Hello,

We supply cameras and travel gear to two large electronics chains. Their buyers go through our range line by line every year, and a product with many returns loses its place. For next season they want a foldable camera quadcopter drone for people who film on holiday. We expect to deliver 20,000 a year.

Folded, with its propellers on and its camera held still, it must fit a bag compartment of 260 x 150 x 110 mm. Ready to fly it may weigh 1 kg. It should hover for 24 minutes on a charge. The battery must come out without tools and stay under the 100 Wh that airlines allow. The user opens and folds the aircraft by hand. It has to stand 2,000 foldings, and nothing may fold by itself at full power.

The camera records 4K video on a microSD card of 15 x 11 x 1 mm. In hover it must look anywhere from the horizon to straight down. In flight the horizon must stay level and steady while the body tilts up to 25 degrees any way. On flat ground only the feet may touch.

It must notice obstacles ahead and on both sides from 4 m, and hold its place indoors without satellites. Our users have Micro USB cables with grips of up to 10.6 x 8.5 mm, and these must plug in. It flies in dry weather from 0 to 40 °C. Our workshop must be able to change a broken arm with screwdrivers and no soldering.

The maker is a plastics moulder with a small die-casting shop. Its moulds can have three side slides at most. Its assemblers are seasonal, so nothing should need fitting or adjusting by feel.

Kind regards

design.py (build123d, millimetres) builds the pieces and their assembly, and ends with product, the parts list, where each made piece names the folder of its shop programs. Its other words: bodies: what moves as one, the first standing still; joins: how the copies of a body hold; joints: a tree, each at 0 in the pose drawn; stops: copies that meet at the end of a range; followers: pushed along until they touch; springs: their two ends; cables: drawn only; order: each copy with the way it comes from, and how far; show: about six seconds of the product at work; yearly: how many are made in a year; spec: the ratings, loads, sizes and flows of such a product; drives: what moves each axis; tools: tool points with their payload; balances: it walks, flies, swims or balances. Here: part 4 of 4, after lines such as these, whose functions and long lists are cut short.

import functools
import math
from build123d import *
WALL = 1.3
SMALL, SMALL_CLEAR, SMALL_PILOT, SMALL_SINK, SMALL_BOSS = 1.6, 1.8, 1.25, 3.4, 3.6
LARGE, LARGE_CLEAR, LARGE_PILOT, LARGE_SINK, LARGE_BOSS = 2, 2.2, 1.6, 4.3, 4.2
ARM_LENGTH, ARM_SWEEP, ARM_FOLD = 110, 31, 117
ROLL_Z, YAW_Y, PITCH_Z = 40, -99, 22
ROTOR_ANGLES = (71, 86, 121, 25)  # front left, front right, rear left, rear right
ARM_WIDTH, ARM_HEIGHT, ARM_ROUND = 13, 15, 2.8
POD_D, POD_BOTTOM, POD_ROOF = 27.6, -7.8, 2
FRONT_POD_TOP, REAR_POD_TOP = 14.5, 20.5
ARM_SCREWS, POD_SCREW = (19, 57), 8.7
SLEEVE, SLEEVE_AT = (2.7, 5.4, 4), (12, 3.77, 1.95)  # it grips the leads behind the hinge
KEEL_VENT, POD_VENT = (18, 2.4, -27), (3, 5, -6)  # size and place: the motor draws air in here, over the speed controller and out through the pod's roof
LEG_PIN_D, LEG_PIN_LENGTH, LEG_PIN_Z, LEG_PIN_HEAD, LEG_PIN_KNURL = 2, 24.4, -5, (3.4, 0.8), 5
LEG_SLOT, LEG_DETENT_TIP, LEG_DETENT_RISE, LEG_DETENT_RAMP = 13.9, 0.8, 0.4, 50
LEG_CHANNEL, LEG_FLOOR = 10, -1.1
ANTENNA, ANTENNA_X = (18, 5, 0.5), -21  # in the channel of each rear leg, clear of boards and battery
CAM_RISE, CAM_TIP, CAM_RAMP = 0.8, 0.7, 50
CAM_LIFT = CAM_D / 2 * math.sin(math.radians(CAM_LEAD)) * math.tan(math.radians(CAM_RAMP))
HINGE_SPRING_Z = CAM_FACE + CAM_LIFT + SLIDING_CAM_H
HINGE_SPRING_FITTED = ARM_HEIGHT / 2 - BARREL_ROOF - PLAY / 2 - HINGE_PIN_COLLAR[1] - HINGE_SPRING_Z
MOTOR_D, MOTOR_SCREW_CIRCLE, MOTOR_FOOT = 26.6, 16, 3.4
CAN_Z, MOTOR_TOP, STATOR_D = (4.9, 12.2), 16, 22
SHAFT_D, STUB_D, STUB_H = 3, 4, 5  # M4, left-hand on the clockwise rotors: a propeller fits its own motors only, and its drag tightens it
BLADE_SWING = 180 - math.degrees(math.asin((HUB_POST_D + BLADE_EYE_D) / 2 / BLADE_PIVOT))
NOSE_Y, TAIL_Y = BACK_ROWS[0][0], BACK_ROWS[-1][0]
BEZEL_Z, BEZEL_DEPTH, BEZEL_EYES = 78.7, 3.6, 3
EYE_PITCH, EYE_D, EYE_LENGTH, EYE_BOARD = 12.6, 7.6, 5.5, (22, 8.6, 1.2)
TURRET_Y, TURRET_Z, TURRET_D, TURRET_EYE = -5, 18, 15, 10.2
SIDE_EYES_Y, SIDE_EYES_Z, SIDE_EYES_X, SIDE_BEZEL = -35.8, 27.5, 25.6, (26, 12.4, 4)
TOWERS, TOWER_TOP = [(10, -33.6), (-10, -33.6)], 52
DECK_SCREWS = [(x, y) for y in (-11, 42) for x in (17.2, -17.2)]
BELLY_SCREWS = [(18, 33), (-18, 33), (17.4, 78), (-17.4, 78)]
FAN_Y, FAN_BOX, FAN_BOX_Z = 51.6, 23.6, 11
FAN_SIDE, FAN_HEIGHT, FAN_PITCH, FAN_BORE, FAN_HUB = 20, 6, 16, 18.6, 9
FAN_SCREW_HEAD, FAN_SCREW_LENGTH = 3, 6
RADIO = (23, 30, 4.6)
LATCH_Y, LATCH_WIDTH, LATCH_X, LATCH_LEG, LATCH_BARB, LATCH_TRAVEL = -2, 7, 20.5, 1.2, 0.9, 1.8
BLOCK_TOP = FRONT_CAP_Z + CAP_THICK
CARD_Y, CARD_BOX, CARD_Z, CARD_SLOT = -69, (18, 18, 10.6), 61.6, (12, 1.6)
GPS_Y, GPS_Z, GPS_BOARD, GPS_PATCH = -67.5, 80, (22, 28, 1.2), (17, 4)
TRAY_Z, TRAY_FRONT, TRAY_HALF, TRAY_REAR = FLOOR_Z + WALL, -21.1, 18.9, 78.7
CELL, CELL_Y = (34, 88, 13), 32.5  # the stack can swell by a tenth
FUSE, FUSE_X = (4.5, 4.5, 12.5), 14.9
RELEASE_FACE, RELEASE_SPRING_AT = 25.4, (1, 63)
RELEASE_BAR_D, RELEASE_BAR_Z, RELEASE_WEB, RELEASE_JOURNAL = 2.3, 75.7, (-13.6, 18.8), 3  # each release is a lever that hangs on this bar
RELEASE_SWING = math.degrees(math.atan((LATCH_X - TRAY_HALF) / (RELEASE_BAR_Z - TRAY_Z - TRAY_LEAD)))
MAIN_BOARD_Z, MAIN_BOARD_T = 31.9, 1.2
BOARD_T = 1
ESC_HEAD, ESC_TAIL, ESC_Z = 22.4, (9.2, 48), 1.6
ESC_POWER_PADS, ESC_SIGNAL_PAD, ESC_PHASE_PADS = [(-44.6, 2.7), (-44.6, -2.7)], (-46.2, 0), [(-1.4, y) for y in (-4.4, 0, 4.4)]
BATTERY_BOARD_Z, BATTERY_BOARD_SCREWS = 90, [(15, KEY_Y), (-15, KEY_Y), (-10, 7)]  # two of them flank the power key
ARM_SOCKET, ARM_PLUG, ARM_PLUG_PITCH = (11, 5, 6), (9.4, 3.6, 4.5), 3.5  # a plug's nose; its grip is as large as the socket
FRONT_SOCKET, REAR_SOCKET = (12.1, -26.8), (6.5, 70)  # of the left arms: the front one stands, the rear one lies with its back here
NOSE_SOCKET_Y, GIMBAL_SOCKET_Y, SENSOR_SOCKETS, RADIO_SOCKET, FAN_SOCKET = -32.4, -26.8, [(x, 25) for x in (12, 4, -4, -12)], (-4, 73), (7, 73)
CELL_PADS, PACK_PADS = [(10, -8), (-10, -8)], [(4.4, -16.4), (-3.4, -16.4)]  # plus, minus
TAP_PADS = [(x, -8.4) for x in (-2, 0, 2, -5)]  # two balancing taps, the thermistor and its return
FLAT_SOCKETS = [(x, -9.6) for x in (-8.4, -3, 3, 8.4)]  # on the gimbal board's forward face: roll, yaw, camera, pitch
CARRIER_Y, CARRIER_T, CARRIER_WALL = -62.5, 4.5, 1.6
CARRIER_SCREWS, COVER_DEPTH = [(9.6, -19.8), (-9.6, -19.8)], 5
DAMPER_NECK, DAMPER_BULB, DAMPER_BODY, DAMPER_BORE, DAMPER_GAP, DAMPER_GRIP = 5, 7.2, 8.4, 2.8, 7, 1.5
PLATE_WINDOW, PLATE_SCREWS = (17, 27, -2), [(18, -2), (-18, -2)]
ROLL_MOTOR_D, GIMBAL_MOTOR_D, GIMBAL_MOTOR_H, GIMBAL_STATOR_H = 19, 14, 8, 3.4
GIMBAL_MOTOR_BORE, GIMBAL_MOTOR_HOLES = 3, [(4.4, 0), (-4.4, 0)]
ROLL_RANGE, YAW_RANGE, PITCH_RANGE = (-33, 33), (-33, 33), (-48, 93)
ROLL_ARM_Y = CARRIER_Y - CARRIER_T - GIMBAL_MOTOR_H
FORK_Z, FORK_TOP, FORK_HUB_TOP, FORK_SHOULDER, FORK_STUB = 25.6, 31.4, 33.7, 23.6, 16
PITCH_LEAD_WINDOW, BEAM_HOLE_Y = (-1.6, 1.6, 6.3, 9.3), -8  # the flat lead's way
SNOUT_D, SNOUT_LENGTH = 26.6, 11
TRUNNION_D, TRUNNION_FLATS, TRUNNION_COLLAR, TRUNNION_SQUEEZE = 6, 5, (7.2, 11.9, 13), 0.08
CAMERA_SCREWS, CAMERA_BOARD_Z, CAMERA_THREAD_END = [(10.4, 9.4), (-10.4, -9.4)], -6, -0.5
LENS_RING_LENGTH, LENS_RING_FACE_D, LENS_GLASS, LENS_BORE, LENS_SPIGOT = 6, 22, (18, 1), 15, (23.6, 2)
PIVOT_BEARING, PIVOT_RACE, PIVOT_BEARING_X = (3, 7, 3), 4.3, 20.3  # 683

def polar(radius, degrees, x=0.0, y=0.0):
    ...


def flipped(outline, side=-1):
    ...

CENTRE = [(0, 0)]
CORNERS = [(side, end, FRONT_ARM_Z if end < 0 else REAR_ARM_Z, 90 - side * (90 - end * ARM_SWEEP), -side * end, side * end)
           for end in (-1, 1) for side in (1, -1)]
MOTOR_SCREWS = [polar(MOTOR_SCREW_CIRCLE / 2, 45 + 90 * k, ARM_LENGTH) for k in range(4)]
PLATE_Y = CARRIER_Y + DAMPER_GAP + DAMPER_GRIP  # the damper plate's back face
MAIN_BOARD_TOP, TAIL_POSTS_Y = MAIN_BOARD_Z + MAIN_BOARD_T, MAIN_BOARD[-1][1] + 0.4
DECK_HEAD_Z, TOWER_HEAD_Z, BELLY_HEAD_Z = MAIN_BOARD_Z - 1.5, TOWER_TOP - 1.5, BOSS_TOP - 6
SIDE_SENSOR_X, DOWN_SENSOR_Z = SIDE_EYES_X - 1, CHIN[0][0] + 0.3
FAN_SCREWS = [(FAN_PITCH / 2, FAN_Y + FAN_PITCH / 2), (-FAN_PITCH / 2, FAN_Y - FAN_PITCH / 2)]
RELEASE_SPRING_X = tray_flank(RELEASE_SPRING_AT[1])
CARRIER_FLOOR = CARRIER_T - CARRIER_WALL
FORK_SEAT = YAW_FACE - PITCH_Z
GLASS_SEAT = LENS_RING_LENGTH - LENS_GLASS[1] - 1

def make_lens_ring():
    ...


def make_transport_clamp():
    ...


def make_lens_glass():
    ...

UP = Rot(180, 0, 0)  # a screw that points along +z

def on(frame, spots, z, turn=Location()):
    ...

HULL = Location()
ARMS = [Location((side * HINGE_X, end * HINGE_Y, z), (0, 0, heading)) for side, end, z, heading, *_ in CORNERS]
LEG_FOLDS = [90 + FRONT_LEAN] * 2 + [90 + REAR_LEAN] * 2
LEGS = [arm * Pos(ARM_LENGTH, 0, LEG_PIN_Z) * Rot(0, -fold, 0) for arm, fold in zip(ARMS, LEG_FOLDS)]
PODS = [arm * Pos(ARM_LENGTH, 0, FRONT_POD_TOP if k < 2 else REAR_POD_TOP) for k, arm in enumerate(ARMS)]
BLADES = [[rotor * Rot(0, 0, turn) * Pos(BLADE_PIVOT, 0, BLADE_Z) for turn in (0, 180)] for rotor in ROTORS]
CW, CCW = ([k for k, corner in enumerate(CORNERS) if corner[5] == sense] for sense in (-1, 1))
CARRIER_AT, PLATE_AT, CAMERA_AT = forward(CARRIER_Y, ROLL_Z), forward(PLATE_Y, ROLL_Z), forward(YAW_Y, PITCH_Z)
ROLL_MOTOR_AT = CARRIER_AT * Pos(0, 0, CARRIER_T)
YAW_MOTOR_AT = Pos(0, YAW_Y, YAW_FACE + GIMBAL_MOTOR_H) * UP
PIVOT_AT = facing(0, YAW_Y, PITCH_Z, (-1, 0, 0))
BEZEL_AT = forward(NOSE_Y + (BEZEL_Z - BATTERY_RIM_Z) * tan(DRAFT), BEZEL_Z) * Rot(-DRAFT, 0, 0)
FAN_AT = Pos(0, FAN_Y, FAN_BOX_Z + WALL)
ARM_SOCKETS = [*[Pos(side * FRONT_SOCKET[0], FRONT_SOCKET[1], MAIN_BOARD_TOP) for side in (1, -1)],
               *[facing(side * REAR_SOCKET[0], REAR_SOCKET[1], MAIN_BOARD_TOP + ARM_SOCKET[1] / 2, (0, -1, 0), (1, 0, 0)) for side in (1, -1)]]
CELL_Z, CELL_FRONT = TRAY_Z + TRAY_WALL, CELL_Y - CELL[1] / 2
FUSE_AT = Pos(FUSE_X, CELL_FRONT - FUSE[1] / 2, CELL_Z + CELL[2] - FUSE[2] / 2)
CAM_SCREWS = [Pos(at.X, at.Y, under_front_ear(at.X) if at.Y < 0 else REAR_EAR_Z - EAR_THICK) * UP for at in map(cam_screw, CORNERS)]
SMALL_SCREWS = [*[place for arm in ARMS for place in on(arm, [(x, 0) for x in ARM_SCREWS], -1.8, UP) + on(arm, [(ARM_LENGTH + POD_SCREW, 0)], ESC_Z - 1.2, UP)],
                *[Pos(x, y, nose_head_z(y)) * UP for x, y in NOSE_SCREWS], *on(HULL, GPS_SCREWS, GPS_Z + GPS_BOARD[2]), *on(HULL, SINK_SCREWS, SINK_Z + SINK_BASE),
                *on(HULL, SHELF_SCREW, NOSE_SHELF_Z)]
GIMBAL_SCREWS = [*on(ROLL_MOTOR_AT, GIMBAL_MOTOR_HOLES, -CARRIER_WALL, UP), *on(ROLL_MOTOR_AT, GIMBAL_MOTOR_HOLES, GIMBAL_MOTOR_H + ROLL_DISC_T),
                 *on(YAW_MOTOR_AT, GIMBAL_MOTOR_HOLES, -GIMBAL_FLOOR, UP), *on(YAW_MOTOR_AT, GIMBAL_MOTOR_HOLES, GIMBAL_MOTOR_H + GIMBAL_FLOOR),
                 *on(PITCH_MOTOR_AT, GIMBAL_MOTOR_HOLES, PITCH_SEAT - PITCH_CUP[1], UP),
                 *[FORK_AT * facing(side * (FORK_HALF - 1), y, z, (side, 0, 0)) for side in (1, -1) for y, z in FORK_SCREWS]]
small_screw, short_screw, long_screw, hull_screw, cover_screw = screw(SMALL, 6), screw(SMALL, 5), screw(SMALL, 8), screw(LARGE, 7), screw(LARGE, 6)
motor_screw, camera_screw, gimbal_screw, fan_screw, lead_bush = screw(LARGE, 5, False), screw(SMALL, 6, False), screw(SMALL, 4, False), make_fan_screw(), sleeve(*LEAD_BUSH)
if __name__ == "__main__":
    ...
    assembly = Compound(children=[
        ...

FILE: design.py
        CAMERA_AT * Pos(0, 0, SNOUT_LENGTH) * make_lens_ring(),  # Lens ring-1
        CAMERA_AT * Pos(0, 0, SNOUT_LENGTH + GLASS_SEAT) * make_lens_glass(),  # Lens glass-1
        CAMERA_AT * make_transport_clamp(),  # Transport clamp-1
        # screws
        *[place * small_screw for place in SMALL_SCREWS],  # Small screw
        *[place * short_screw for place in on(HULL, BATTERY_BOARD_SCREWS, BATTERY_BOARD_Z, UP)],  # Board screw
        *[place * long_screw for place in on(CARRIER_AT, CARRIER_SCREWS, CARRIER_T - 1.2)],  # Carrier screw
        *[place * hull_screw for place in on(HULL, DECK_SCREWS, DECK_HEAD_Z, UP) + on(HULL, TOWERS, TOWER_HEAD_Z, UP)],  # Hull screw
        *[place * cover_screw for place in on(HULL, BELLY_SCREWS, BELLY_HEAD_Z, UP) + on(PLATE_AT, PLATE_SCREWS, DAMPER_GRIP)],  # Cover screw
        *[place * motor_screw for pod in PODS for place in on(pod * Pos(-ARM_LENGTH, 0), MOTOR_SCREWS, -POD_ROOF, UP)],  # Motor screw
        *[place * gimbal_screw for place in CAM_SCREWS],  # Cam screw
        *[place * camera_screw for place in on(CAMERA_AT, CAMERA_SCREWS, CAMERA_BOARD_Z - 1.2, UP)],  # Camera screw
        PIVOT_AT * Pos(0, 0, PIVOT_BEARING_X + PIVOT_BEARING[2]) * motor_screw,  # Pivot screw-1
        *[place * gimbal_screw for place in GIMBAL_SCREWS],  # Gimbal screw
        *[place * fan_screw for place in on(HULL, FAN_SCREWS, FAN_BOX_Z, UP)],  # Fan screw
    ])


# ---------------------------------------------------------------- product

X, Y, Z = [1, 0, 0], [0, 1, 0], [0, 0, 1]
NAMES = ["front left", "front right", "rear left", "rear right"]
BLACK, GREY, METALLIC, CAST_BLACK = "#1b1c1e plastic", "#26272a plastic", "#7b7b7a paint", "#18191b paint"
FLIGHT_MOTOR = "brushless outrunner motor 2207, 1350 KV, 11.4 V, 14 A, with right- or left-hand M4 stub"
ROLL_MOTOR, SMALL_MOTOR = (f"brushless gimbal motor {size}, 5 V 0.4 A, hollow shaft, with Hall angle sensor" for size in ("19 x 8", "14 x 8"))
FAN = "axial fan with brushless motor, 20 x 20 x 6, 5 V 0.4 W"


def spot(frame, x=0.0, y=0.0, z=0.0):
    return [round(v, 3) for v in (frame * Pos(x, y, z)).position]


def way(frame, x=0.0, y=0.0, z=0.0):
    return [round(v, 5) for v in ((frame * Pos(x, y, z)).position - frame.position).normalized()]


def copies(name, first, count=1):
    return [f"{name}-{first + k}" for k in range(count)]


def of_arm(k, name):
    return f"{'Front' if k < 2 else 'Rear'} {name}-{k % 2 + 1}"


def of_rotor(k):
    return copies("Clockwise blade", 2 * CW.index(k) + 1, 2) if k in CW else copies("Anticlockwise blade", 2 * CCW.index(k) + 1, 2)


def made(name, material, finish, **more):
    return {name: {"folder": name.lower().replace("fork ", "").replace("anticlockwise", "ccw").replace("clockwise", "cw").replace(" ", "_"), "material": material, "finish": finish, **more}}


def bought(name, what, finish=None, material=None, grams=None, **more):
    return {name: {"bought": what, **{key: value for key, value in (("finish", finish), ("material", material), ("grams", grams)) if value}, **more}}


def tapped(spots, diameter, z0, z1, **more):
    return [{"male": False, "d": diameter, "pitch": {SMALL: 0.35, LARGE: 0.4, STUB_D: 0.7}[diameter], "from": [u, v, z0], "to": [u, v, z1], **more} for u, v in spots]


def put(names, come=None, travel=30, **more):
    return {"put": [names] if isinstance(names, str) else names, **({"from": come, "travel": travel} if come else {}), **more}


def back_along(direction):
    return [-v for v in direction]


DOWN, LEFT, RIGHT, AHEAD, ASTERN = back_along(Z), X, back_along(X), back_along(Y), Y
STATOR_HOLES, ROTOR_HOLES = tapped(GIMBAL_MOTOR_HOLES, SMALL, 0, GIMBAL_STATOR_H - 0.4), tapped(GIMBAL_MOTOR_HOLES, SMALL, GIMBAL_MOTOR_H, GIMBAL_MOTOR_H - 3)

PIECES = [
    *[made(name, "PC-ABS", BLACK) for name in ("Lower hull", "Belly cover", "Rear deck", "Front deck", "Carrier cover", "Motor cap")],
    made("Transport clamp", "PC-ABS", BLACK, flexible=True),
    made("Nose cover", "PC-ABS", METALLIC), made("Sensor bezel", "PC-ABS", METALLIC), made("Grille", "PC-ABS", "#b4b6ba paint"), made("Battery top", "PC-ABS V0", METALLIC), made("Battery tray", "PC-ABS V0", BLACK),
    made("Left release", "PC-ABS V0", BLACK), made("Right release", "PC-ABS V0", BLACK), made("Power key", "silicone", "#202123 rubber"), made("Damper", "silicone", "#202123 rubber"),
    made("Cell pad", "foam", "#2b2b2d rubber"), made("Shelf pad", "foam", "#2b2b2d rubber"),
    *[made(name, "PC", "#c9cbd0 plastic") for name in ("Pod lens", "Tail lens", "Light guide")],
    *[made(f"{end} {name}", "PA6-GF30", GREY) for end in ("Front", "Rear") for name in ("arm top", "arm bottom", "leg")],
    *[made(name, "PA6-GF30", BLACK) for name in ("Hub", "Hub cap", "Clockwise blade", "Anticlockwise blade")],
    *[made(name, "aluminium A380", CAST_BLACK) for name in ("Carrier", "Roll arm", "Yoke", "Fork motor leg", "Fork bearing leg", "Camera front", "Camera back")],
    made("Fixed cam", "sintered steel", "blackened steel"), made("Sliding cam", "sintered steel", "blackened steel"),
    made("Hinge pin", "cold-heading steel C10C", "blackened steel", set=True), made("Hinge spring", "spring steel", "steel"), made("Release spring", "stainless steel 304", "steel"),
    made("Leg pin", "cold-heading steel C10C", "blackened steel"), made("Leg spring", "spring steel", "steel"),
    made("Damper plate", "aluminium 5052-H32", CAST_BLACK), made("Heat sink", "aluminium 6063-T6", "aluminium"),
    made("Lens ring", "aluminium 6061-T6", "dark grey anodised aluminium"), made("Pivot", "stainless steel 303", "steel"),
    *[made(name, "FR4", "green plastic") for name in ("Main board", "Speed controller", "Battery board", "Gimbal board")],
    bought("Motor base", FLIGHT_MOTOR, "aluminium", "aluminium", 4, threads=tapped([(x - ARM_LENGTH, y) for x, y in MOTOR_SCREWS], LARGE, 0, MOTOR_FOOT)),
    bought("Motor stator", FLIGHT_MOTOR, "#40210f paint", "copper", 17), bought("Motor bearing", FLIGHT_MOTOR, "steel", "steel", 0.5),
    bought("Motor magnet ring", FLIGHT_MOTOR, CAST_BLACK, "steel", 10),
    bought("Motor bell", FLIGHT_MOTOR, "aluminium", "aluminium", 4, threads=tapped(CENTRE, STUB_D, MOTOR_TOP, MOTOR_TOP + STUB_H, male=True)),
    bought("Left-hand motor bell", FLIGHT_MOTOR, "aluminium", "aluminium", 4, threads=tapped(CENTRE, STUB_D, MOTOR_TOP, MOTOR_TOP + STUB_H, male=True, left=True)),
    bought("Hub insert", "knurled heat-set insert M4 x 5, with locking patch", "brass", "brass", 0.4, threads=tapped(CENTRE, STUB_D, 0, STUB_H)),
    bought("Left-hand hub insert", "knurled heat-set insert M4 x 5 left-hand, with locking patch", "brass", "brass", 0.4, threads=tapped(CENTRE, STUB_D, 0, STUB_H, left=True)),
    bought("Roll stator", ROLL_MOTOR, CAST_BLACK, "steel", 6, threads=STATOR_HOLES), bought("Roll rotor", ROLL_MOTOR, CAST_BLACK, "steel", 5, threads=ROTOR_HOLES),
    bought("Yaw stator", SMALL_MOTOR, CAST_BLACK, "steel", 3.5, threads=STATOR_HOLES), bought("Yaw rotor", SMALL_MOTOR, CAST_BLACK, "steel", 2.5, threads=ROTOR_HOLES),
    bought("Pitch stator", SMALL_MOTOR + " and trunnion", CAST_BLACK, "steel", 3.5, threads=STATOR_HOLES), bought("Pitch rotor", SMALL_MOTOR + " and trunnion", CAST_BLACK, "steel", 3),
    bought("Fan frame", FAN, BLACK, "plastic", 1.5), bought("Fan rotor", FAN, BLACK, "plastic", 1),
    bought("Cell", "lithium polymer pouch cell, 3.8 V 5200 mAh 10C, with thermistor", "aluminium", "lithium polymer", 98),
    bought("Pack fuse", "fuse 40 A 60 V with solder caps, 12.5 x 4.5 x 4.5, passes 52 A for 10 s", "#d8d4c8 plastic", "ceramic", 0.6),
    bought("Battery plug", "six-blade battery plug, 60 A", BLACK, "plastic", 3), bought("Battery socket", "six-blade battery socket, 60 A", BLACK, "plastic", 4),
    *[bought(f"{kind} arm socket", f"keyed three-pole power socket for boards, {kind.lower()}, 3.5 pitch, 15 A", "#d9a514 plastic", "plastic", 0.6) for kind in ("Upright", "Right-angle")],
    bought("Arm plug", "keyed three-pole power plug, 3.5 pitch, 15 A", "#d9a514 plastic", "plastic", 0.8),
    bought("Camera module", "4K camera module with H.264 encoder and USB 2.0 output, 1/2.3 inch, M12 lens 85 degrees, with inertial sensor, 5 V 2 W", "#0d1016 plastic", "plastic", 13),
    bought("Heat pad", "thermal gap pad 12 x 12 x 2, 5 W/mK", "#8d93a0 rubber", "silicone", 0.8),
    bought("Lens glass", "coated cover glass 18 x 1", "clear", "glass", 0.6),
    bought("Range sensor", "infrared time-of-flight sensor, 5 m, 5 V 0.2 W", "#08090b plastic", "plastic", 2.5),
    bought("Flow camera", "optical flow camera, 50 frames a second, 5 V 0.3 W", "#08090b plastic", "plastic", 3),
    bought("Satellite receiver", "GPS and GLONASS receiver with patch antenna and compass, 5 V 0.2 W", "#c9b99a plastic", "ceramic", 11),
    bought("Card socket", "push-push microSD socket on a USB 2.0 card reader board, 5 V 0.3 W", "steel", "steel", 1),
    bought("Radio", "2.4 and 5.8 GHz radio and video recorder module with two USB 2.0 host ports, 5 V 4 W", "steel", "steel", 12), bought("Antenna", "adhesive strip antenna with coaxial lead and U.FL plug, 2.4 and 5.8 GHz", BLACK, "plastic", 0.4),
    bought("Pivot bearing inner ring", "BEARING 683"), bought("Pivot bearing outer ring", "BEARING 683"),
    bought("Cable sleeve", "strain-relief sleeve for three leads", "black rubber", "rubber CR", 0.1),
    bought("Blade washer", "light wave spring washer 4.2 x 7 x 0.1, free height 0.8, 8 N per mm", "steel", "stainless spring steel 301", 0.01),
    bought("Blade rivet", "semi-tubular rivet DIN 6791 2 x 10", "blackened steel", "steel", 0.25, set=True), bought("Lead bush", "nylon insulating bush 2.4 x 3 x 2.6", BLACK, "nylon", 0.01),
    bought("Fan screw", f"countersunk thread-forming screw {SMALL} x {FAN_SCREW_LENGTH}", "blackened steel", "steel", 0.1,
           threads=[{"male": True, "d": SMALL, "pitch": -0.64, "from": [0, 0, (SMALL - FAN_SCREW_HEAD) / 2], "to": [0, 0, -FAN_SCREW_LENGTH]}]),
    # The machine screws, in the motors, the hinges and the gimbal, are bought with a thread-locking patch
    *[bought(name, what, "blackened steel") for name, what in (
        ("Small screw", "TAPPING 1.6x6"), ("Board screw", "TAPPING 1.6x5"), ("Carrier screw", "TAPPING 1.6x8"), ("Hull screw", "TAPPING 2x7"), ("Cover screw", "TAPPING 2x6"),
        ("Motor screw", "ISO7045 M2x5"), ("Pivot screw", "ISO7045 M2x5"), ("Cam screw", "ISO7045 M1.6x4"), ("Gimbal screw", "ISO7045 M1.6x4"), ("Camera screw", "ISO7045 M1.6x6"))],
]

BODIES = {
    "frame": ["Lower hull-1"],
    "battery": ["Battery top-1", "Battery tray-1", *copies("Cell", 1, 3), "Cell pad-1", "Pack fuse-1", "Battery board-1", "Battery socket-1", "Power key-1", "Light guide-1", *copies("Board screw", 1, 3), *copies("Release spring", 1, 2)],
    "left release": ["Left release-1"], "right release": ["Right release-1"], "fan": ["Fan rotor-1"], "clamp": ["Transport clamp-1"],
    "roll arm": ["Roll arm-1", "Roll rotor-1", "Yaw stator-1", "Motor cap-1", *copies("Lead bush", 2, 3), *copies("Gimbal screw", 3, 4)],
    "fork": ["Yoke-1", "Yaw rotor-1", "Fork motor leg-1", "Fork bearing leg-1", "Pitch stator-1", "Pivot bearing outer ring-1", *copies("Motor cap", 2, 2), *copies("Lead bush", 5, 2), *copies("Gimbal screw", 7, 8)],
    "camera": ["Camera front-1", "Camera back-1", "Camera module-1", "Lens ring-1", "Lens glass-1", "Pitch rotor-1", "Pivot-1", "Pivot bearing inner ring-1", "Pivot screw-1", "Heat pad-1", *copies("Camera screw", 1, 2)],
}
SOCKETS = [*copies("Upright arm socket", 1, 2), *copies("Right-angle arm socket", 1, 2)]
JOINS = [
    # Cells, fuse, antennas, card socket and motor caps stick by adhesive tape and the radio by a thermal pad
    *[[name, host, "glue"] for name, host in (
        ("Tail lens-1", "Lower hull-1"), ("Grille-1", "Nose cover-1"), ("Sensor bezel-1", "Nose cover-1"), ("Range sensor-1", "Sensor bezel-1"),
        *[(name, "Lower hull-1") for name in ("Flow camera-1", *copies("Range sensor", 2, 3))], ("Card socket-1", "Front deck-1"), ("Radio-1", "Heat sink-1"),
        *zip(copies("Antenna", 1, 2), copies("Rear leg", 1, 2)),
        ("Cell-1", "Battery tray-1"), ("Cell-2", "Cell-1"), ("Cell-3", "Cell-2"), ("Cell pad-1", "Cell-3"), ("Shelf pad-1", "Nose cover-1"),
        ("Pack fuse-1", "Cell-1"), ("Battery socket-1", "Battery tray-1"), ("Light guide-1", "Battery top-1"),
        ("Motor cap-1", "Roll arm-1"), ("Motor cap-2", "Yoke-1"), ("Motor cap-3", "Fork motor leg-1"), ("Lens ring-1", "Camera front-1"), ("Lens glass-1", "Lens ring-1"))],
    *[[name, "Main board-1", "solder"] for name in ("Battery plug-1", *SOCKETS)], *[[*pair, "press"] for pair in zip(copies("Arm plug", 1, 4), SOCKETS)], ["Battery tray-1", "Battery top-1", "weld"],
    ["Pivot bearing outer ring-1", "Fork bearing leg-1", "glue"], ["Heat pad-1", "Camera module-1", "glue"],
    *[[bush, host, "glue"] for bush, host in zip(copies("Lead bush", 1, 6), ("Carrier-1", *["Roll arm-1"] * 3, "Yoke-1", "Fork motor leg-1"))],
]
PRESSED = {"left release": RELEASE_SWING, "right release": RELEASE_SWING}
RELEASE_BARS = [{"at": [side * LATCH_X, LATCH_Y, RELEASE_BAR_Z], "axis": [0, side, 0]} for side in (1, -1)]
JOINTS = [
    {"name": "clamp", "type": "slide", "on": "frame", "moves": "clamp", "at": spot(CAMERA_AT), "axis": AHEAD, "range": [0, 90], "loose": True},
    {"name": "roll", "type": "hinge", "on": "frame", "moves": "roll arm", "at": spot(ROLL_MOTOR_AT), "axis": Y, "range": list(ROLL_RANGE)},
    {"name": "yaw", "type": "hinge", "on": "roll arm", "moves": "fork", "at": spot(YAW_MOTOR_AT), "axis": Z, "range": list(YAW_RANGE)},
    {"name": "pitch", "type": "hinge", "on": "fork", "moves": "camera", "at": spot(CAMERA_AT), "axis": X, "range": list(PITCH_RANGE)},
    {"name": "fan", "type": "hinge", "on": "frame", "moves": "fan", "at": spot(FAN_AT), "axis": Z},
    {"name": "battery", "type": "slide", "on": "frame", "moves": "battery", "at": [0, CELL_Y, TRAY_Z], "axis": Z, "range": [0, 45], "comes_out": True, "after": PRESSED,
     "holds_by": ["Left release-1", "Rear deck-1"]},
    *[{"name": name, "type": "hinge", "on": "battery", "moves": name, **bar, "range": [0, RELEASE_SWING]} for name, bar in zip(PRESSED, RELEASE_BARS)],
]
STOPS = [{"joint": name, "at": at, "between": [f"{name.capitalize()}-1", other]} for name in PRESSED for at, other in ((0, "Battery top-1"), (RELEASE_SWING, "Battery tray-1"))]
STOPS += [{"joint": "battery", "at": 0, "between": ["Battery tray-1", "Rear deck-1"]}]
STOPS += [{"joint": joint, "at": at, "between": pair} for joint, ends, pair in (
    ("roll", ROLL_RANGE, ["Roll arm-1", "Carrier-1"]), ("yaw", YAW_RANGE, ["Yoke-1", "Roll arm-1"]), ("pitch", PITCH_RANGE, ["Camera back-1", "Fork bearing leg-1"])) for at in ends]
SPRINGS = [{"copy": f"Release spring-{k + 1}", "from": ["battery", [side * RELEASE_SPRING_X, *RELEASE_SPRING_AT]], "to": [name, [side * (RELEASE_FACE - WALL), *RELEASE_SPRING_AT]]}
           for k, (name, side) in enumerate(zip(PRESSED, (1, -1)))]
# The gimbal motors' peaks are what 5 V give across 12 ohms, 0.42 A; they are rated at half that heat
DRIVES = [
    {"joint": "roll", "by": ["Roll stator-1", "Roll rotor-1"], "rated": 0.007, "peak": 0.01, "speed": 150},
    {"joint": "yaw", "by": ["Yaw stator-1", "Yaw rotor-1"], "rated": 0.0035, "peak": 0.005, "speed": 150},
    {"joint": "pitch", "by": ["Pitch stator-1", "Pitch rotor-1"], "rated": 0.0035, "peak": 0.005, "speed": 90},
    {"joint": "fan", "by": ["Fan frame-1", "Fan rotor-1"], "rated": 0.0002, "peak": 0.0004, "speed": 72000},
]
FOLLOWERS, ORDER = [], []


def parked(k, trail=None, turns=0):
    """Leg stowed and both blades folded, at that angle to their arm: a front pair lies along it, a rear pair points away."""
    side, _, _, heading, _, sense = CORNERS[k]
    turn = (heading - 90 - ROTOR_ANGLES[k] + 180) % 360 - 180 + side * (trail or (-180 if k < 2 else 20))
    return {f"{NAMES[k]} leg.turn": LEG_FOLDS[k], f"{NAMES[k]} rotor": sense * turn + 360 * turns, f"{NAMES[k]} blade 1": 90, f"{NAMES[k]} blade 2": -90}


for k, (name, arm, (*_, fold, sense)) in enumerate(zip(NAMES, ARMS, CORNERS)):
    n, top, bottom, leg, blades = k + 1, of_arm(k, "arm top"), of_arm(k, "arm bottom"), of_arm(k, "leg"), of_rotor(k)
    hand, number = ("Left-hand motor bell", "Left-hand hub insert") if k in CW else ("Motor bell", "Hub insert"), (CW if k in CW else CCW).index(k) + 1
    its_bell, its_insert = (f"{piece}-{number}" for piece in hand)
    fixed, turning = [f"Motor base-{n}", f"Motor stator-{n}", *copies("Motor bearing", 2 * k + 1, 2)], [its_bell, f"Motor magnet ring-{n}"]
    arm_screws, motor_screws = copies("Small screw", 3 * k + 1, 3), copies("Motor screw", 4 * k + 1, 4)
    rivets, blade_washers = copies("Blade rivet", 2 * k + 1, 2), copies("Blade washer", 2 * k + 1, 2)
    on_leg = [f"Antenna-{k - 1}"] if k > 1 else []
    BODIES |= {
        f"{name} arm": [top, bottom, f"Pod lens-{n}", f"Speed controller-{n}", f"Leg pin-{n}", f"Leg spring-{n}", f"Hinge spring-{n}", f"Cable sleeve-{n}", *fixed, *arm_screws, *motor_screws],
        f"{name} cam": [f"Sliding cam-{n}"], f"{name} leg": [leg, *on_leg], f"{name} rotor": [*turning, f"Hub-{n}", f"Hub cap-{n}", its_insert, *rivets, *blade_washers],
        f"{name} blade 1": blades[:1], f"{name} blade 2": blades[1:],
    }
    JOINS += [[f"Pod lens-{n}", bottom, "glue"], [f"Cable sleeve-{n}", top, "glue"], [f"Leg pin-{n}", bottom, "press"], [f"Hinge pin-{n}", f"Fixed cam-{n}", "stake"]]
    JOINS += [[its_insert, f"Hub-{n}", "press"], *[[copy, f"Hub-{n}", "stake"] for copy in rivets]]
    JOINTS += [
        # "after" is what is folded first, to be out of the way; the detent needs no release, its teeth ride over
        {"name": f"{name} arm", "type": "hinge", "on": "frame", "moves": f"{name} arm", "at": spot(arm), "axis": [0, 0, fold], "range": [0, ARM_FOLD], "lifted": True,
         "holds_by": [f"Sliding cam-{n}", f"Fixed cam-{n}"], "after": parked(k % 2) | parked(k % 2 + 2) | ({f"{NAMES[k - 2]} arm": ARM_FOLD} if k > 1 else {})},
        {"name": f"{name} cam", "type": "slide", "on": f"{name} arm", "moves": f"{name} cam", "at": spot(arm), "axis": Z, "range": [-CAM_LIFT, CAM_RISE]},
        {"name": f"{name} leg", "type": "turn-slide", "on": f"{name} arm", "moves": f"{name} leg", "at": spot(LEGS[k]), "axis": way(arm, y=1),
         "range": {"turn": [0, LEG_FOLDS[k]], "slide": [0, (LEG_SLOT - ARM_WIDTH) / 2]}, "lifted": True, "holds_by": [leg, bottom]},
        {"name": f"{name} rotor", "type": "hinge", "on": f"{name} arm", "moves": f"{name} rotor", "at": spot(PODS[k]), "axis": [0, 0, sense]},
        *[{"name": f"{name} blade {j + 1}", "type": "hinge", "on": f"{name} rotor", "moves": f"{name} blade {j + 1}", "at": spot(place), "axis": Z,
           "range": [-BLADE_SWING, BLADE_SWING], "holds_by": [blade_washers[j], blades[j]]} for j, place in enumerate(BLADES[k])],
    ]
    STOPS += [{"joint": f"{name} arm", "at": at, "between": pair} for at in (0, ARM_FOLD) for pair in ([bottom, "Lower hull-1"], [top, "Front deck-1" if k < 2 else "Rear deck-1"])]
    STOPS += [{"joint": f"{name} leg.turn", "at": at, "between": [leg, bottom]} for at in (0, LEG_FOLDS[k])]
    STOPS += [{"joint": f"{name} blade {j + 1}", "at": at, "between": [blade, f"Hub-{n}"]} for j, blade in enumerate(blades) for at in (-BLADE_SWING, BLADE_SWING)]
    FOLLOWERS += [{"joint": f"{name} cam", "between": [f"Sliding cam-{n}", f"Fixed cam-{n}"], "toward": -1}, {"joint": f"{name} leg.slide", "between": [leg, bottom], "toward": -1}]
    SPRINGS += [{"copy": f"Hinge spring-{n}", "from": [f"{name} cam", spot(arm, z=HINGE_SPRING_Z)], "to": ["frame", spot(arm, z=HINGE_SPRING_Z + HINGE_SPRING_FITTED)]}]
    SPRINGS += [{"copy": f"Leg spring-{n}", "from": [f"{name} leg", spot(LEGS[k], y=ARM_WIDTH / 2)], "to": [f"{name} arm", spot(LEGS[k], y=LEG_PIN_LENGTH / 2)]}]
    DRIVES += [{"joint": f"{name} rotor", "by": [f"Motor stator-{n}", f"Motor magnet ring-{n}"], "rated": 0.05, "peak": 0.09, "speed": 69000}]
    ORDER += [{"group": f"{name} detent", "steps": [put(f"Fixed cam-{n}"), put(bottom, Z), put(f"Sliding cam-{n}", Z), put(f"Hinge spring-{n}", Z), put(f"Hinge pin-{n}", Z)]}]
    ORDER += [{"group": f"{name} propeller", "steps": [put(f"Hub-{n}"), put(its_insert, DOWN), put(blades, Z), put(blade_washers, Z), put(f"Hub cap-{n}", Z), put(rivets, Z)]}]
    ORDER += [{"group": f"{name} arm", "steps": [
        put(top), put(fixed + turning, Z), put(motor_screws, DOWN), put(f"Speed controller-{n}", DOWN), put(f"Cable sleeve-{n}", DOWN), put(f"@{name} detent", DOWN),
        put(arm_screws, DOWN), put(f"Pod lens-{n}", way(arm, x=1)), put(leg, DOWN), put(f"Leg spring-{n}", way(arm, y=1)), put(f"Leg pin-{n}", way(arm, y=1)),
        *[put(copy, way(LEGS[k], z=1), 15) for copy in on_leg]]}]

ORDER += [
    {"group": "board", "steps": [put("Main board-1"), put("Battery plug-1", Z), put(SOCKETS, Z)]},
    {"group": "nose sensor", "steps": [put("Sensor bezel-1"), put("Range sensor-1", way(BEZEL_AT, z=-1))]},
    {"group": "nose cover", "steps": [put("Nose cover-1"), put("Grille-1", Z), put("@nose sensor", way(BEZEL_AT, y=-1))]},
    {"group": "nose", "steps": [put("Front deck-1"), put("Card socket-1", Z), put("Satellite receiver-1", Z), put(copies("Small screw", 16, 2), Z), put("@nose cover", Z, 40), put(copies("Small screw", 13, 3), DOWN), put("Small screw-20", Z), put("Shelf pad-1", Z)]},
    {"group": "belly", "steps": [put("Belly cover-1"), put(["Fan frame-1", "Fan rotor-1"], Z), put(copies("Fan screw", 1, 2), DOWN), put("Heat sink-1", Z), put(copies("Small screw", 18, 2), Z), put("Radio-1", Z)]},
    {"group": "camera", "steps": [
        put("Camera front-1"), put("Lens ring-1", AHEAD), put("Lens glass-1", AHEAD), put("Pivot-1", ASTERN), put(["Pitch stator-1", "Pitch rotor-1"], ASTERN), put("Camera module-1", ASTERN),
        put("Heat pad-1", ASTERN), put("Camera back-1", ASTERN), put(copies("Camera screw", 1, 2), ASTERN),
        put("Lead bush-6", LEFT), put("Fork motor leg-1", LEFT), put(copies("Gimbal screw", 9, 2), LEFT), put("Motor cap-3", LEFT)]},
    # The flat leads are threaded as the gimbal grows; its board goes in last, plugged to their loops while it is still outside
    {"group": "gimbal", "steps": [
        put("Carrier-1"), put("Lead bush-1", AHEAD), put(["Roll stator-1", "Roll rotor-1"], AHEAD), put(copies("Gimbal screw", 1, 2), ASTERN),
        put("Lead bush-2", AHEAD), put("Roll arm-1", AHEAD), put(copies("Gimbal screw", 3, 2), AHEAD), put(copies("Lead bush", 3, 2), Z),
        put(["Yaw stator-1", "Yaw rotor-1"], DOWN), put(copies("Gimbal screw", 5, 2), Z), put("Motor cap-1", AHEAD),
        put("Lead bush-5", DOWN), put("Yoke-1", DOWN), put(copies("Gimbal screw", 7, 2), DOWN), put("Motor cap-2", DOWN), put("@camera", path=[[2, 0, 0], [0, 0, -40]]), put(copies("Gimbal screw", 11, 2), LEFT),
        put("Fork bearing leg-1", RIGHT), put(copies("Gimbal screw", 13, 2), RIGHT), put(["Pivot bearing inner ring-1", "Pivot bearing outer ring-1"], RIGHT), put("Pivot screw-1", RIGHT),
        put("Gimbal board-1", ASTERN), put("Carrier cover-1", ASTERN), put(copies("Carrier screw", 1, 2), AHEAD, 10), put(copies("Damper", 1, 4), ASTERN), put("Damper plate-1", ASTERN)]},
    {"group": "battery tray", "steps": [put("Battery tray-1"), put("Battery socket-1", Z, 45), *[put(cell, Z, 45) for cell in copies("Cell", 1, 3)], put("Pack fuse-1", Z, 45), put("Cell pad-1", Z)]},
    {"group": "battery", "steps": [
        put("Battery top-1"), put("Power key-1", DOWN), put("Light guide-1", DOWN), put("Battery board-1", DOWN), put(copies("Board screw", 1, 3), DOWN),
        put("Left release-1", DOWN, 45, turn=RELEASE_BARS[0] | {"angle": 30}), put("Right release-1", DOWN, 45, turn=RELEASE_BARS[1] | {"angle": 30}),
        put("Release spring-1", path=[[-6, 0, 0], [0, 0, -40]]), put("Release spring-2", path=[[6, 0, 0], [0, 0, -40]]), put("@battery tray", DOWN, 50)]},
    # The leads of nose and gimbal are plugged in before the front deck is set down; those of the sensors, radio, fan and antennas from below, before the belly is shut
    {"group": "aircraft", "steps": [
        put("Lower hull-1"), put("Tail lens-1", ASTERN), put("Range sensor-4", Z, 45), put("Flow camera-1", Z, 45),
        put("Range sensor-2", path=[[-3.9, 0, 0], [0, 0, 45]]), put("Range sensor-3", path=[[3.9, 0, 0], [0, 0, 45]]), put("@board", Z),
        *[step for k in (3, 2, 1, 0) for step in (put(f"@{NAMES[k]} arm", Z, 20), put(f"Cam screw-{k + 1}", DOWN), put(f"Arm plug-{k + 1}", way(ARM_SOCKETS[k], z=1), 8))],
        put("Rear deck-1", Z), put(copies("Hull screw", 1, 4), DOWN), put("@nose", Z, 40), put(copies("Hull screw", 5, 2), DOWN, 45),
        put("@belly", DOWN), put(copies("Cover screw", 1, 4), DOWN), put("@gimbal", AHEAD, 80), put(copies("Cover screw", 5, 2), AHEAD, 20),
        *[put(f"@{name} propeller", Z) for name in NAMES]]},
    # The battery is pushed down onto the aircraft, and its hooks snap aside by themselves
    put("@battery"), put("@aircraft", DOWN, 50, aside={"Left release-1": [-LATCH_BARB, 0, 0], "Right release-1": [LATCH_BARB, 0, 0]}), put("Transport clamp-1", AHEAD, 60),
]


# ---------------------------------------------------------------- cables

POWER_LEAD, SIGNAL_LEAD, PHASE_LEAD, FLAT_LEAD, PACK_LEAD, COAX = 1.5, 0.9, 1.3, 0.3, 3, 0.8
RED, BLUE, DARK, AMBER = "#a01818 rubber", "#1c3f9c rubber", "black rubber", "#20180c plastic"
UNDER_BOARD, PLUG_TOP, RADIO_REAR = MAIN_BOARD_Z - 1.5, MAIN_BOARD_TOP + 6.3, FAN_Y + RADIO[1] / 2  # where the small plugs' wires leave


def lead(diameter, finish, *runs):
    """A cable through runs of (body, points); at each point it heads midway between its neighbours."""
    stations = [(body, Vector(point)) for body, points in runs for point in points]
    legs = [(b - a).normalized() for (_, a), (_, b) in zip(stations, stations[1:])]
    ways = [(a + b).normalized() for a, b in zip(legs[:1] + legs, legs + legs[-1:])]
    return {"d": diameter, "finish": finish, "through": [[body, [round(v, 2) for v in point], [round(v, 3) for v in heading]] for (body, point), heading in zip(stations, ways)]}


def in_arm(k, points):
    return f"{NAMES[k]} arm", [tuple(spot(ARMS[k], *point)) for point in points]


def round_cam_tube(k, lift):
    fold = CORNERS[k][4]
    return [(-8.8, fold * 0.3, lift), *[(*polar(6.4, -fold * a), lift) for a in (148, 100, 52)]]


def rear_loop(x, radius, z):
    """Forward under the deck's ribs, then round and back toward the barrel's window; z is the height at which it gets there."""
    low = MAIN_BOARD_TOP + 1.2
    return [(x, 46, low), (x, 33, low), *[(*polar(radius, a, x + radius, 23), low + (a - 180) / 150) for a in (180, 225, 270, 315, 360)], (22.2, 30.6, z - 2.2)]


def front_loop(x, z):
    """One full turn beside the tower, then up to the barrel's window."""
    turn = [(x + step * (20.4 - x) / 9, *polar(7, 90 + 45 * step, -38.5, z - 18)) for step in range(6)]
    return [(x - 1.2, -28.8, z - 11.4), (x - 0.2, -32.4, z - 10.4), *turn, (x / 2 + 11, -32, z - 16), (x / 2 + 11.4, -32.8, z - 7), (x / 4 + 17, -34, z - 1.4)]


def arm_leads(k):
    """From the plug through a service loop, which holds twice the 18 mm that folding draws out; through the barrel's window, round the cam tube and along the arm; then the three phases."""
    side, end, z, _, fold, _ = CORNERS[k]
    for j, (diameter, finish, lift) in enumerate(((POWER_LEAD, RED, -1.55), (POWER_LEAD, DARK, 0), (SIGNAL_LEAD, DARK, 1.3))):
        pad_x, pad_y = [*ESC_POWER_PADS, ESC_SIGNAL_PAD][j]
        plug = [tuple(spot(ARM_SOCKETS[k], (j - 1) * ARM_PLUG_PITCH, 0, 2 * ARM_SOCKET[2] + out)) for out in (0, 2.5)]
        lane = 1.55 * side * (j - 1)
        loop = front_loop(15.9 + lane, z + lift) if end < 0 else rear_loop(REAR_SOCKET[0] + lane, 6.6 - lane, z + lift)
        lane = math.copysign(3.6, pad_y) if pad_y else -fold * 3.6
        gripped = [(SLEEVE_AT[0] + x, -fold * SLEEVE_AT[1], SLEEVE_AT[2] + lift + 0.25) for x in (-1, SLEEVE[2] + 1)]
        along = [*gripped, (ARM_SCREWS[0] + 3, -fold * 3.6, lift + 2.7), (ARM_SCREWS[1] - 4, lane, 3.4 + 1.4 * (j == 2)), (ARM_SCREWS[1] + 1, lane * 0.9, 3.4 + 1.4 * (j == 2))]
        yield lead(diameter, finish, ("frame", plug + flipped(loop, side)), in_arm(k, [*round_cam_tube(k, lift), *along, (ARM_LENGTH + pad_x, pad_y, ESC_Z + BOARD_T + diameter / 2)]))
    windings = (FRONT_POD_TOP if end < 0 else REAR_POD_TOP) + MOTOR_FOOT + 0.6
    for (x, y), finish in zip(ESC_PHASE_PADS, (RED, BLUE, DARK)):
        yield lead(PHASE_LEAD, finish, in_arm(k, [(ARM_LENGTH + x, y, ESC_Z + BOARD_T), (ARM_LENGTH + x - 2, y * 0.8, 6.6), (ARM_LENGTH - 8, y * 0.42, windings - 8), (ARM_LENGTH - 9.4, y * 0.4, windings - 4), (ARM_LENGTH - 9.2, y * 0.4, windings)]))


def belly_loop(x, y):
    """Slack behind the heat sink, for plugging in while the belly cover hangs open; it ends under the main board."""
    return [(x, 73.6, 26.4), (x, 76.4, 20.6), (x, 81, 19), (x, 84, 23), (x, 81, 29.4), (x, y, UNDER_BOARD)]


def antenna_lead(k):
    """From the radio round the main board's tail, beside the arm's leads through loop and hinge, under the speed controller and through the pod's vent into the leg."""
    side, _, z, _, fold, _ = CORNERS[k]
    hull = [(10.4, RADIO_REAR, 27.4), *belly_loop(10.4, 0)[:4], (11, 81, 28.6), (13.6, 82, 30.6), (17, 82.8, 32.4), (15.6, 79, 34.4), (13.4, 70, 34.4), (12.8, 56, 34.4), *rear_loop(10, 4.6, z + 2.6)]
    along = [(SLEEVE_AT[0] - 1, -fold * 2, 0.9), (ARM_SCREWS[0], -fold * 2.5, 0.8), (ARM_SCREWS[1], -fold * 2.6, 0.6), (ARM_LENGTH - 39, -fold * 2.8, -0.3), (ARM_LENGTH - 20, -fold * 2.6, -0.4),
             (ARM_LENGTH - 13, fold * 3.5, -0.3), (ARM_LENGTH - 8.6, fold * 3, -0.3), (ARM_LENGTH + POD_VENT[2], 0, -1.2)]
    leg = [tuple(spot(LEGS[k], x, 0, height)) for x, height in ((-5, 2.4), (-7.6, 0.2), (ANTENNA_X + ANTENNA[0] / 2 - 1, LEG_FLOOR + ANTENNA[2] + COAX / 2))]
    return lead(COAX, DARK, ("frame", flipped(hull, side)), in_arm(k, [*round_cam_tube(k, 2.2), *along]), (f"{NAMES[k]} leg", leg))


def gimbal_leads():
    """Flat leads of six cores, 2.1 wide, from their sockets through a loop under the board and along the three axes: to the roll, yaw and pitch stators and to the camera."""
    board, floor, beam, bridge = CARRIER_Y - BOARD_T, CARRIER_Y - CARRIER_FLOOR, ROLL_ARM_Y + BEAM_HOLE_Y, PITCH_Z + FORK_Z
    loop = lambda x, v: [(x, board - 0.2, ROLL_Z + v - 1.6), (x, board - 0.2, ROLL_Z - 14), (x * 0.85, floor + 0.9, ROLL_Z - 15), (x * 0.7, floor + 0.35, ROLL_Z - 14), (x * 0.1, floor + 0.5, ROLL_Z - 2)]
    start = lambda k, x: ("frame", [*loop(*FLAT_SOCKETS[k]), (x, floor - 0.6, ROLL_Z), (x, ROLL_ARM_Y + 5, ROLL_Z)])
    neck = lambda x: [(x, ROLL_ARM_Y - 1.4, ROLL_Z), (x, ROLL_ARM_Y - 2.6, ROLL_Z + 1.4), (x, ROLL_ARM_Y - 2.65, ROLL_Z + 8), (x, ROLL_ARM_Y - 3, ROLL_Z + 13), (x, ROLL_ARM_Y - 5.4, ROLL_Z + 16.6)]
    over = lambda x: [(x, beam, ROLL_Z + 19), (x, beam - 1.2, ROLL_Z + 22.6), (x, YAW_Y + 8, ROLL_Z + 24.4), (x, YAW_Y + 1.8, ROLL_Z + 24.7), (x, YAW_Y + 0.1, ROLL_Z + 23.4)]
    fork = lambda y: [(0, YAW_Y + y, FORK_SEAT + PITCH_Z - 1), (2.2, YAW_Y + y, bridge + 2.4), (14, YAW_Y + y, bridge + 1.6), (17.2, YAW_Y + y, bridge - 3), (18.2, YAW_Y + y, PITCH_Z + 15), (20, YAW_Y + y, PITCH_Z + 10)]
    hole = PITCH_Z + GIMBAL_MOTOR_D / 2 + 0.5
    coil = [(10.6 - k / 2, *polar(min(3.6, 2 + k), 90 * k, YAW_Y, PITCH_Z)) for k in range(6)]  # one loose turn takes the camera's swing
    yield lead(FLAT_LEAD, AMBER, ("frame", [*loop(*FLAT_SOCKETS[0]), (0, floor - 0.6, ROLL_Z - 0.6), (0, CARRIER_Y - CARRIER_T - 1.2, ROLL_Z - 0.9), (0, CARRIER_Y - CARRIER_T - 2.6, ROLL_Z - 1.35)]))
    yield lead(FLAT_LEAD, AMBER, start(1, 0.6), ("roll arm", [*neck(0.6), (0.6, YAW_Y + 11, ROLL_Z + 17.6), (0.6, YAW_Y + 7.9, ROLL_Z + 17.7), (0.6, YAW_Y + 7.2, ROLL_Z + 18.5), (0.6, YAW_Y + 7.12, ROLL_Z + 19.6)]))
    yield lead(FLAT_LEAD, AMBER, start(3, -0.6), ("roll arm", neck(-0.6) + over(-0.6)), ("fork", [*fork(-0.6), (21.1, YAW_Y - 0.6, PITCH_Z + 7.1)]))
    yield lead(FLAT_LEAD, AMBER, start(2, 0), ("roll arm", neck(0) + over(0)),
               ("fork", [*fork(0), (21.4, YAW_Y, hole), (24, YAW_Y, hole - 0.1), (26, YAW_Y, hole - 0.5), (26.6, YAW_Y, hole - 2.4), (26.6, YAW_Y, PITCH_Z + 1.6), (25, YAW_Y, PITCH_Z)]),
               ("camera", [(TRUNNION_COLLAR[1] + 0.4, YAW_Y, PITCH_Z), *coil, (7, YAW_Y - 2, PITCH_Z + 3)]))


def from_nose(x):
    """Down through the deck and through a loop that lets the deck be lifted 40 mm."""
    lane = math.copysign(abs(x) + 2.4, x)
    return [(x, -50, BLOCK_TOP + 2.4), (x, -44.4, BLOCK_TOP - 1), (lane, -45, 58), (lane, -46.6, 34), (lane, -43, 28), (lane, -39.6, 34), (lane, -38, 43), (x, -34.4, 44), (x, NOSE_SOCKET_Y, PLUG_TOP)]


def to_sensor_socket(k, x):
    """Along that lane of the waist and over the edge of the belly's opening."""
    at, y = SENSOR_SOCKETS[k]
    return [(x, -4, 27.4), (at, 6, 27), (at, 10.6, UNDER_BOARD), (at, 15.6, UNDER_BOARD + 0.2), (at, y - 4, UNDER_BOARD)]


fuse_lead = lambda k, z, way: [cell_tab(FUSE_X, k + way * 0.25, PACK_LEAD), tuple(spot(FUSE_AT, z=z))]
cell_tab = lambda x, k, diameter: (x, CELL_FRONT - diameter / 2, CELL_Z + (k + 0.5) * CELL[2])
CABLES = [
    *[cable for k in range(4) for cable in arm_leads(k)], antenna_lead(2), antenna_lead(3), *gimbal_leads(),
    *[lead(SIGNAL_LEAD, DARK, ("frame", points)) for points in (
        *[[(x, GIMBAL_SOCKET_Y, PLUG_TOP), (x, -28.6, 47), (x, -36, 49), (x, -43, 43), (x, -48, 45.6), (x, PLATE_Y - 1, 45.4), (x, PLATE_Y - 4.5, 47), (x, CARRIER_Y + 1.6, 45)]
          for x in (k - 2.5 for k in range(6))],  # gimbal board
        [(4, NOSE_Y + 4, BEZEL_Z), (5.6, -100, 76), (6.5, -85, 72), (6, -62, 73.5), *from_nose(2.2)],  # nose sensor
        [(-7, GPS_Y + 7, GPS_Z), (-5.6, -56, GPS_Z - 2), *from_nose(-3.2)],  # receiver
        [(9, CARD_Y, CARD_Z + WALL + 2.8), (8.6, CARD_Y + 3, 71), (7, -57, 76), *from_nose(3.4)],  # card socket
        *[[*flipped([(SIDE_SENSOR_X - EYE_LENGTH - EYE_BOARD[2], -27.5, SIDE_EYES_Z), (14.6, -25, 26.6), (11, -16, 27)], side), *to_sensor_socket(k, side * 10)] for k, side in ((0, 1), (3, -1))],  # side sensors
        [(0, -28, DOWN_SENSOR_Z + EYE_LENGTH + EYE_BOARD[2]), (1, -24, 27), (5, -14, 27), *to_sensor_socket(1, 7)],  # downward sensor
        [(4, TURRET_Y - 5, TURRET_Z + 7), (1, TURRET_Y - 7, 27.6), (-5, TURRET_Y - 5, 27.6), *to_sensor_socket(2, -7)],  # flow camera
        *[[(x, RADIO_REAR, 27.4), *belly_loop(x, RADIO_SOCKET[1] + 4)] for x in (RADIO_SOCKET[0] + k - 3.5 for k in range(8))],  # radio
        *[[(x, FAN_Y + FAN_SIDE / 2, 17.8), (x + 1, 66, 17.8), (x + 2, 74, 17.8), *belly_loop(x, FAN_SOCKET[1] + 4)[2:]] for x in (FAN_SOCKET[0] - 0.5, FAN_SOCKET[0] + 0.5)])],  # fan
    *[lead(diameter, finish, ("battery", points)) for diameter, finish, points in (
        (PACK_LEAD, RED, [cell_tab(13, 2, PACK_LEAD), (12, CELL_FRONT - 1.4, 84), (*CELL_PADS[0], BATTERY_BOARD_Z)]),
        (PACK_LEAD, DARK, [cell_tab(-14.6, 0, PACK_LEAD), cell_tab(-14, 2, PACK_LEAD), (-12.4, CELL_FRONT - 1.4, 84), (*CELL_PADS[1], BATTERY_BOARD_Z)]),
        (PACK_LEAD, DARK, fuse_lead(0, 0, -1)), (PACK_LEAD, DARK, fuse_lead(1, FUSE[2], 1)), (PACK_LEAD, DARK, [cell_tab(-10, 1, PACK_LEAD), cell_tab(-10, 2, PACK_LEAD)]),
        *[(0.9, BLUE, [cell_tab(x, 1 + (k > 0), 0.9), (x, CELL_FRONT - 0.5, 85), (x, y, BATTERY_BOARD_Z)]) for k, (x, y) in enumerate(TAP_PADS[:3])],  # balancing taps and thermistor
        (0.9, BLUE, [cell_tab(TAP_PADS[2][0] + 1, 2, 0.9), (TAP_PADS[2][0] + 1, CELL_FRONT - 2, 76), (TAP_PADS[3][0], CELL_FRONT - 2, 82), (*TAP_PADS[3], BATTERY_BOARD_Z)]),  # the thermistor's return
        *[(PACK_LEAD, finish, [(*pad_at, TRAY_Z + 9), (*pad_at, BATTERY_BOARD_Z)]) for pad_at, finish in zip(PACK_PADS, (RED, DARK))])],
]


def spun(turns):
    return {f"{name} rotor": 360 * turns for name in NAMES} | {"fan": 720 * turns}


product = {
    "name": "Folding camera quadcopter",
    "yearly": 20000,
    "balances": True,
    "pieces": {name: entry for piece in PIECES for name, entry in piece.items()},
    "bodies": BODIES,
    "joins": JOINS,
    "joints": JOINTS,
    "stops": STOPS,
    "followers": FOLLOWERS,
    "springs": SPRINGS,
    "drives": DRIVES,
    "tools": [{"on": "Lens glass-1", "at": spot(CAMERA_AT, z=SNOUT_LENGTH + LENS_RING_LENGTH), "payload_kg": 0}],
    # Pack rail: three cells in series with a 40 A fuse between two of them, 11.4 V; 12.5 A in hover, 32 A at rated thrust and 52 A for the moment in which
    #   all four rotors speed up. It runs through the battery board's cut-off transistors, which are the only hardware stop, to the socket, the plug and
    #   the main board. The power key wakes the cell monitor, and the board's controller then has it switch the transistors on or off.
    # Flight motors: from a keyed 15 A plug, two 22 AWG silicone leads (3 A in hover, 8 A at rated thrust, 13 A for a moment) and a signal lead through
    #   each arm to its speed controller, whose three gate drivers switch the bridge; three phase leads on to the stator; no encoder or brake.
    # 5 V rail: the main board's converter, 2 A: radio, fan, receiver, flow camera, four range sensors and card reader, each on a lead of its own.
    #   The sensors hang on branches of an I2C switch; the inertial sensor has an SPI bus to itself. A coaxial lead runs to the antenna in each rear leg.
    # 3.3 V rail: a regulator on each board, 0.2 A: controllers, inertial sensor, barometer and the gimbal's Hall sensors.
    # Gimbal rail: the gimbal board's converter, 5 V, 2 A: the camera, and three drivers that give each motor 0.4 A; flat leads through the hollow
    #   shafts carry the phases and the Hall signals. The camera's H.264 stream, 60 Mbit/s, and the card each reach the radio on a USB 2.0 pair.
    #   The camera's lead ends in a board-to-board plug, Hirose BM23, with four contacts each for its supply and its return.
    "cables": CABLES,
    "order": ORDER,
    "show": [
        {"move": {"clamp": 90}, "seconds": 0.5},
        {"light": True, "seconds": 0.2},
        {"move": spun(2) | {"pitch": 85}, "seconds": 1, "steady": True},
        {"move": spun(4) | {"pitch": 15, "yaw": 28, "roll": 22}, "seconds": 1, "steady": True},
        {"move": spun(6) | {"yaw": -28, "roll": -22}, "seconds": 1, "steady": True},
        {"move": {joint: value for k in range(4) for joint, value in parked(k, turns=7).items()} | {"pitch": 0, "yaw": 0, "roll": 0}, "seconds": 1},
        {"move": {f"{name} arm": ARM_FOLD for name in NAMES[:2]}, "seconds": 0.8},
        {"move": {f"{name} arm": ARM_FOLD for name in NAMES[2:]} | parked(2, 170, 7) | parked(3, 170, 7), "seconds": 0.9},
    ],
    "spec": {"size": [None, None, 101], "grams": 890, "volts": 11.4, "watts": 140, "run_hours": 0.4},
}
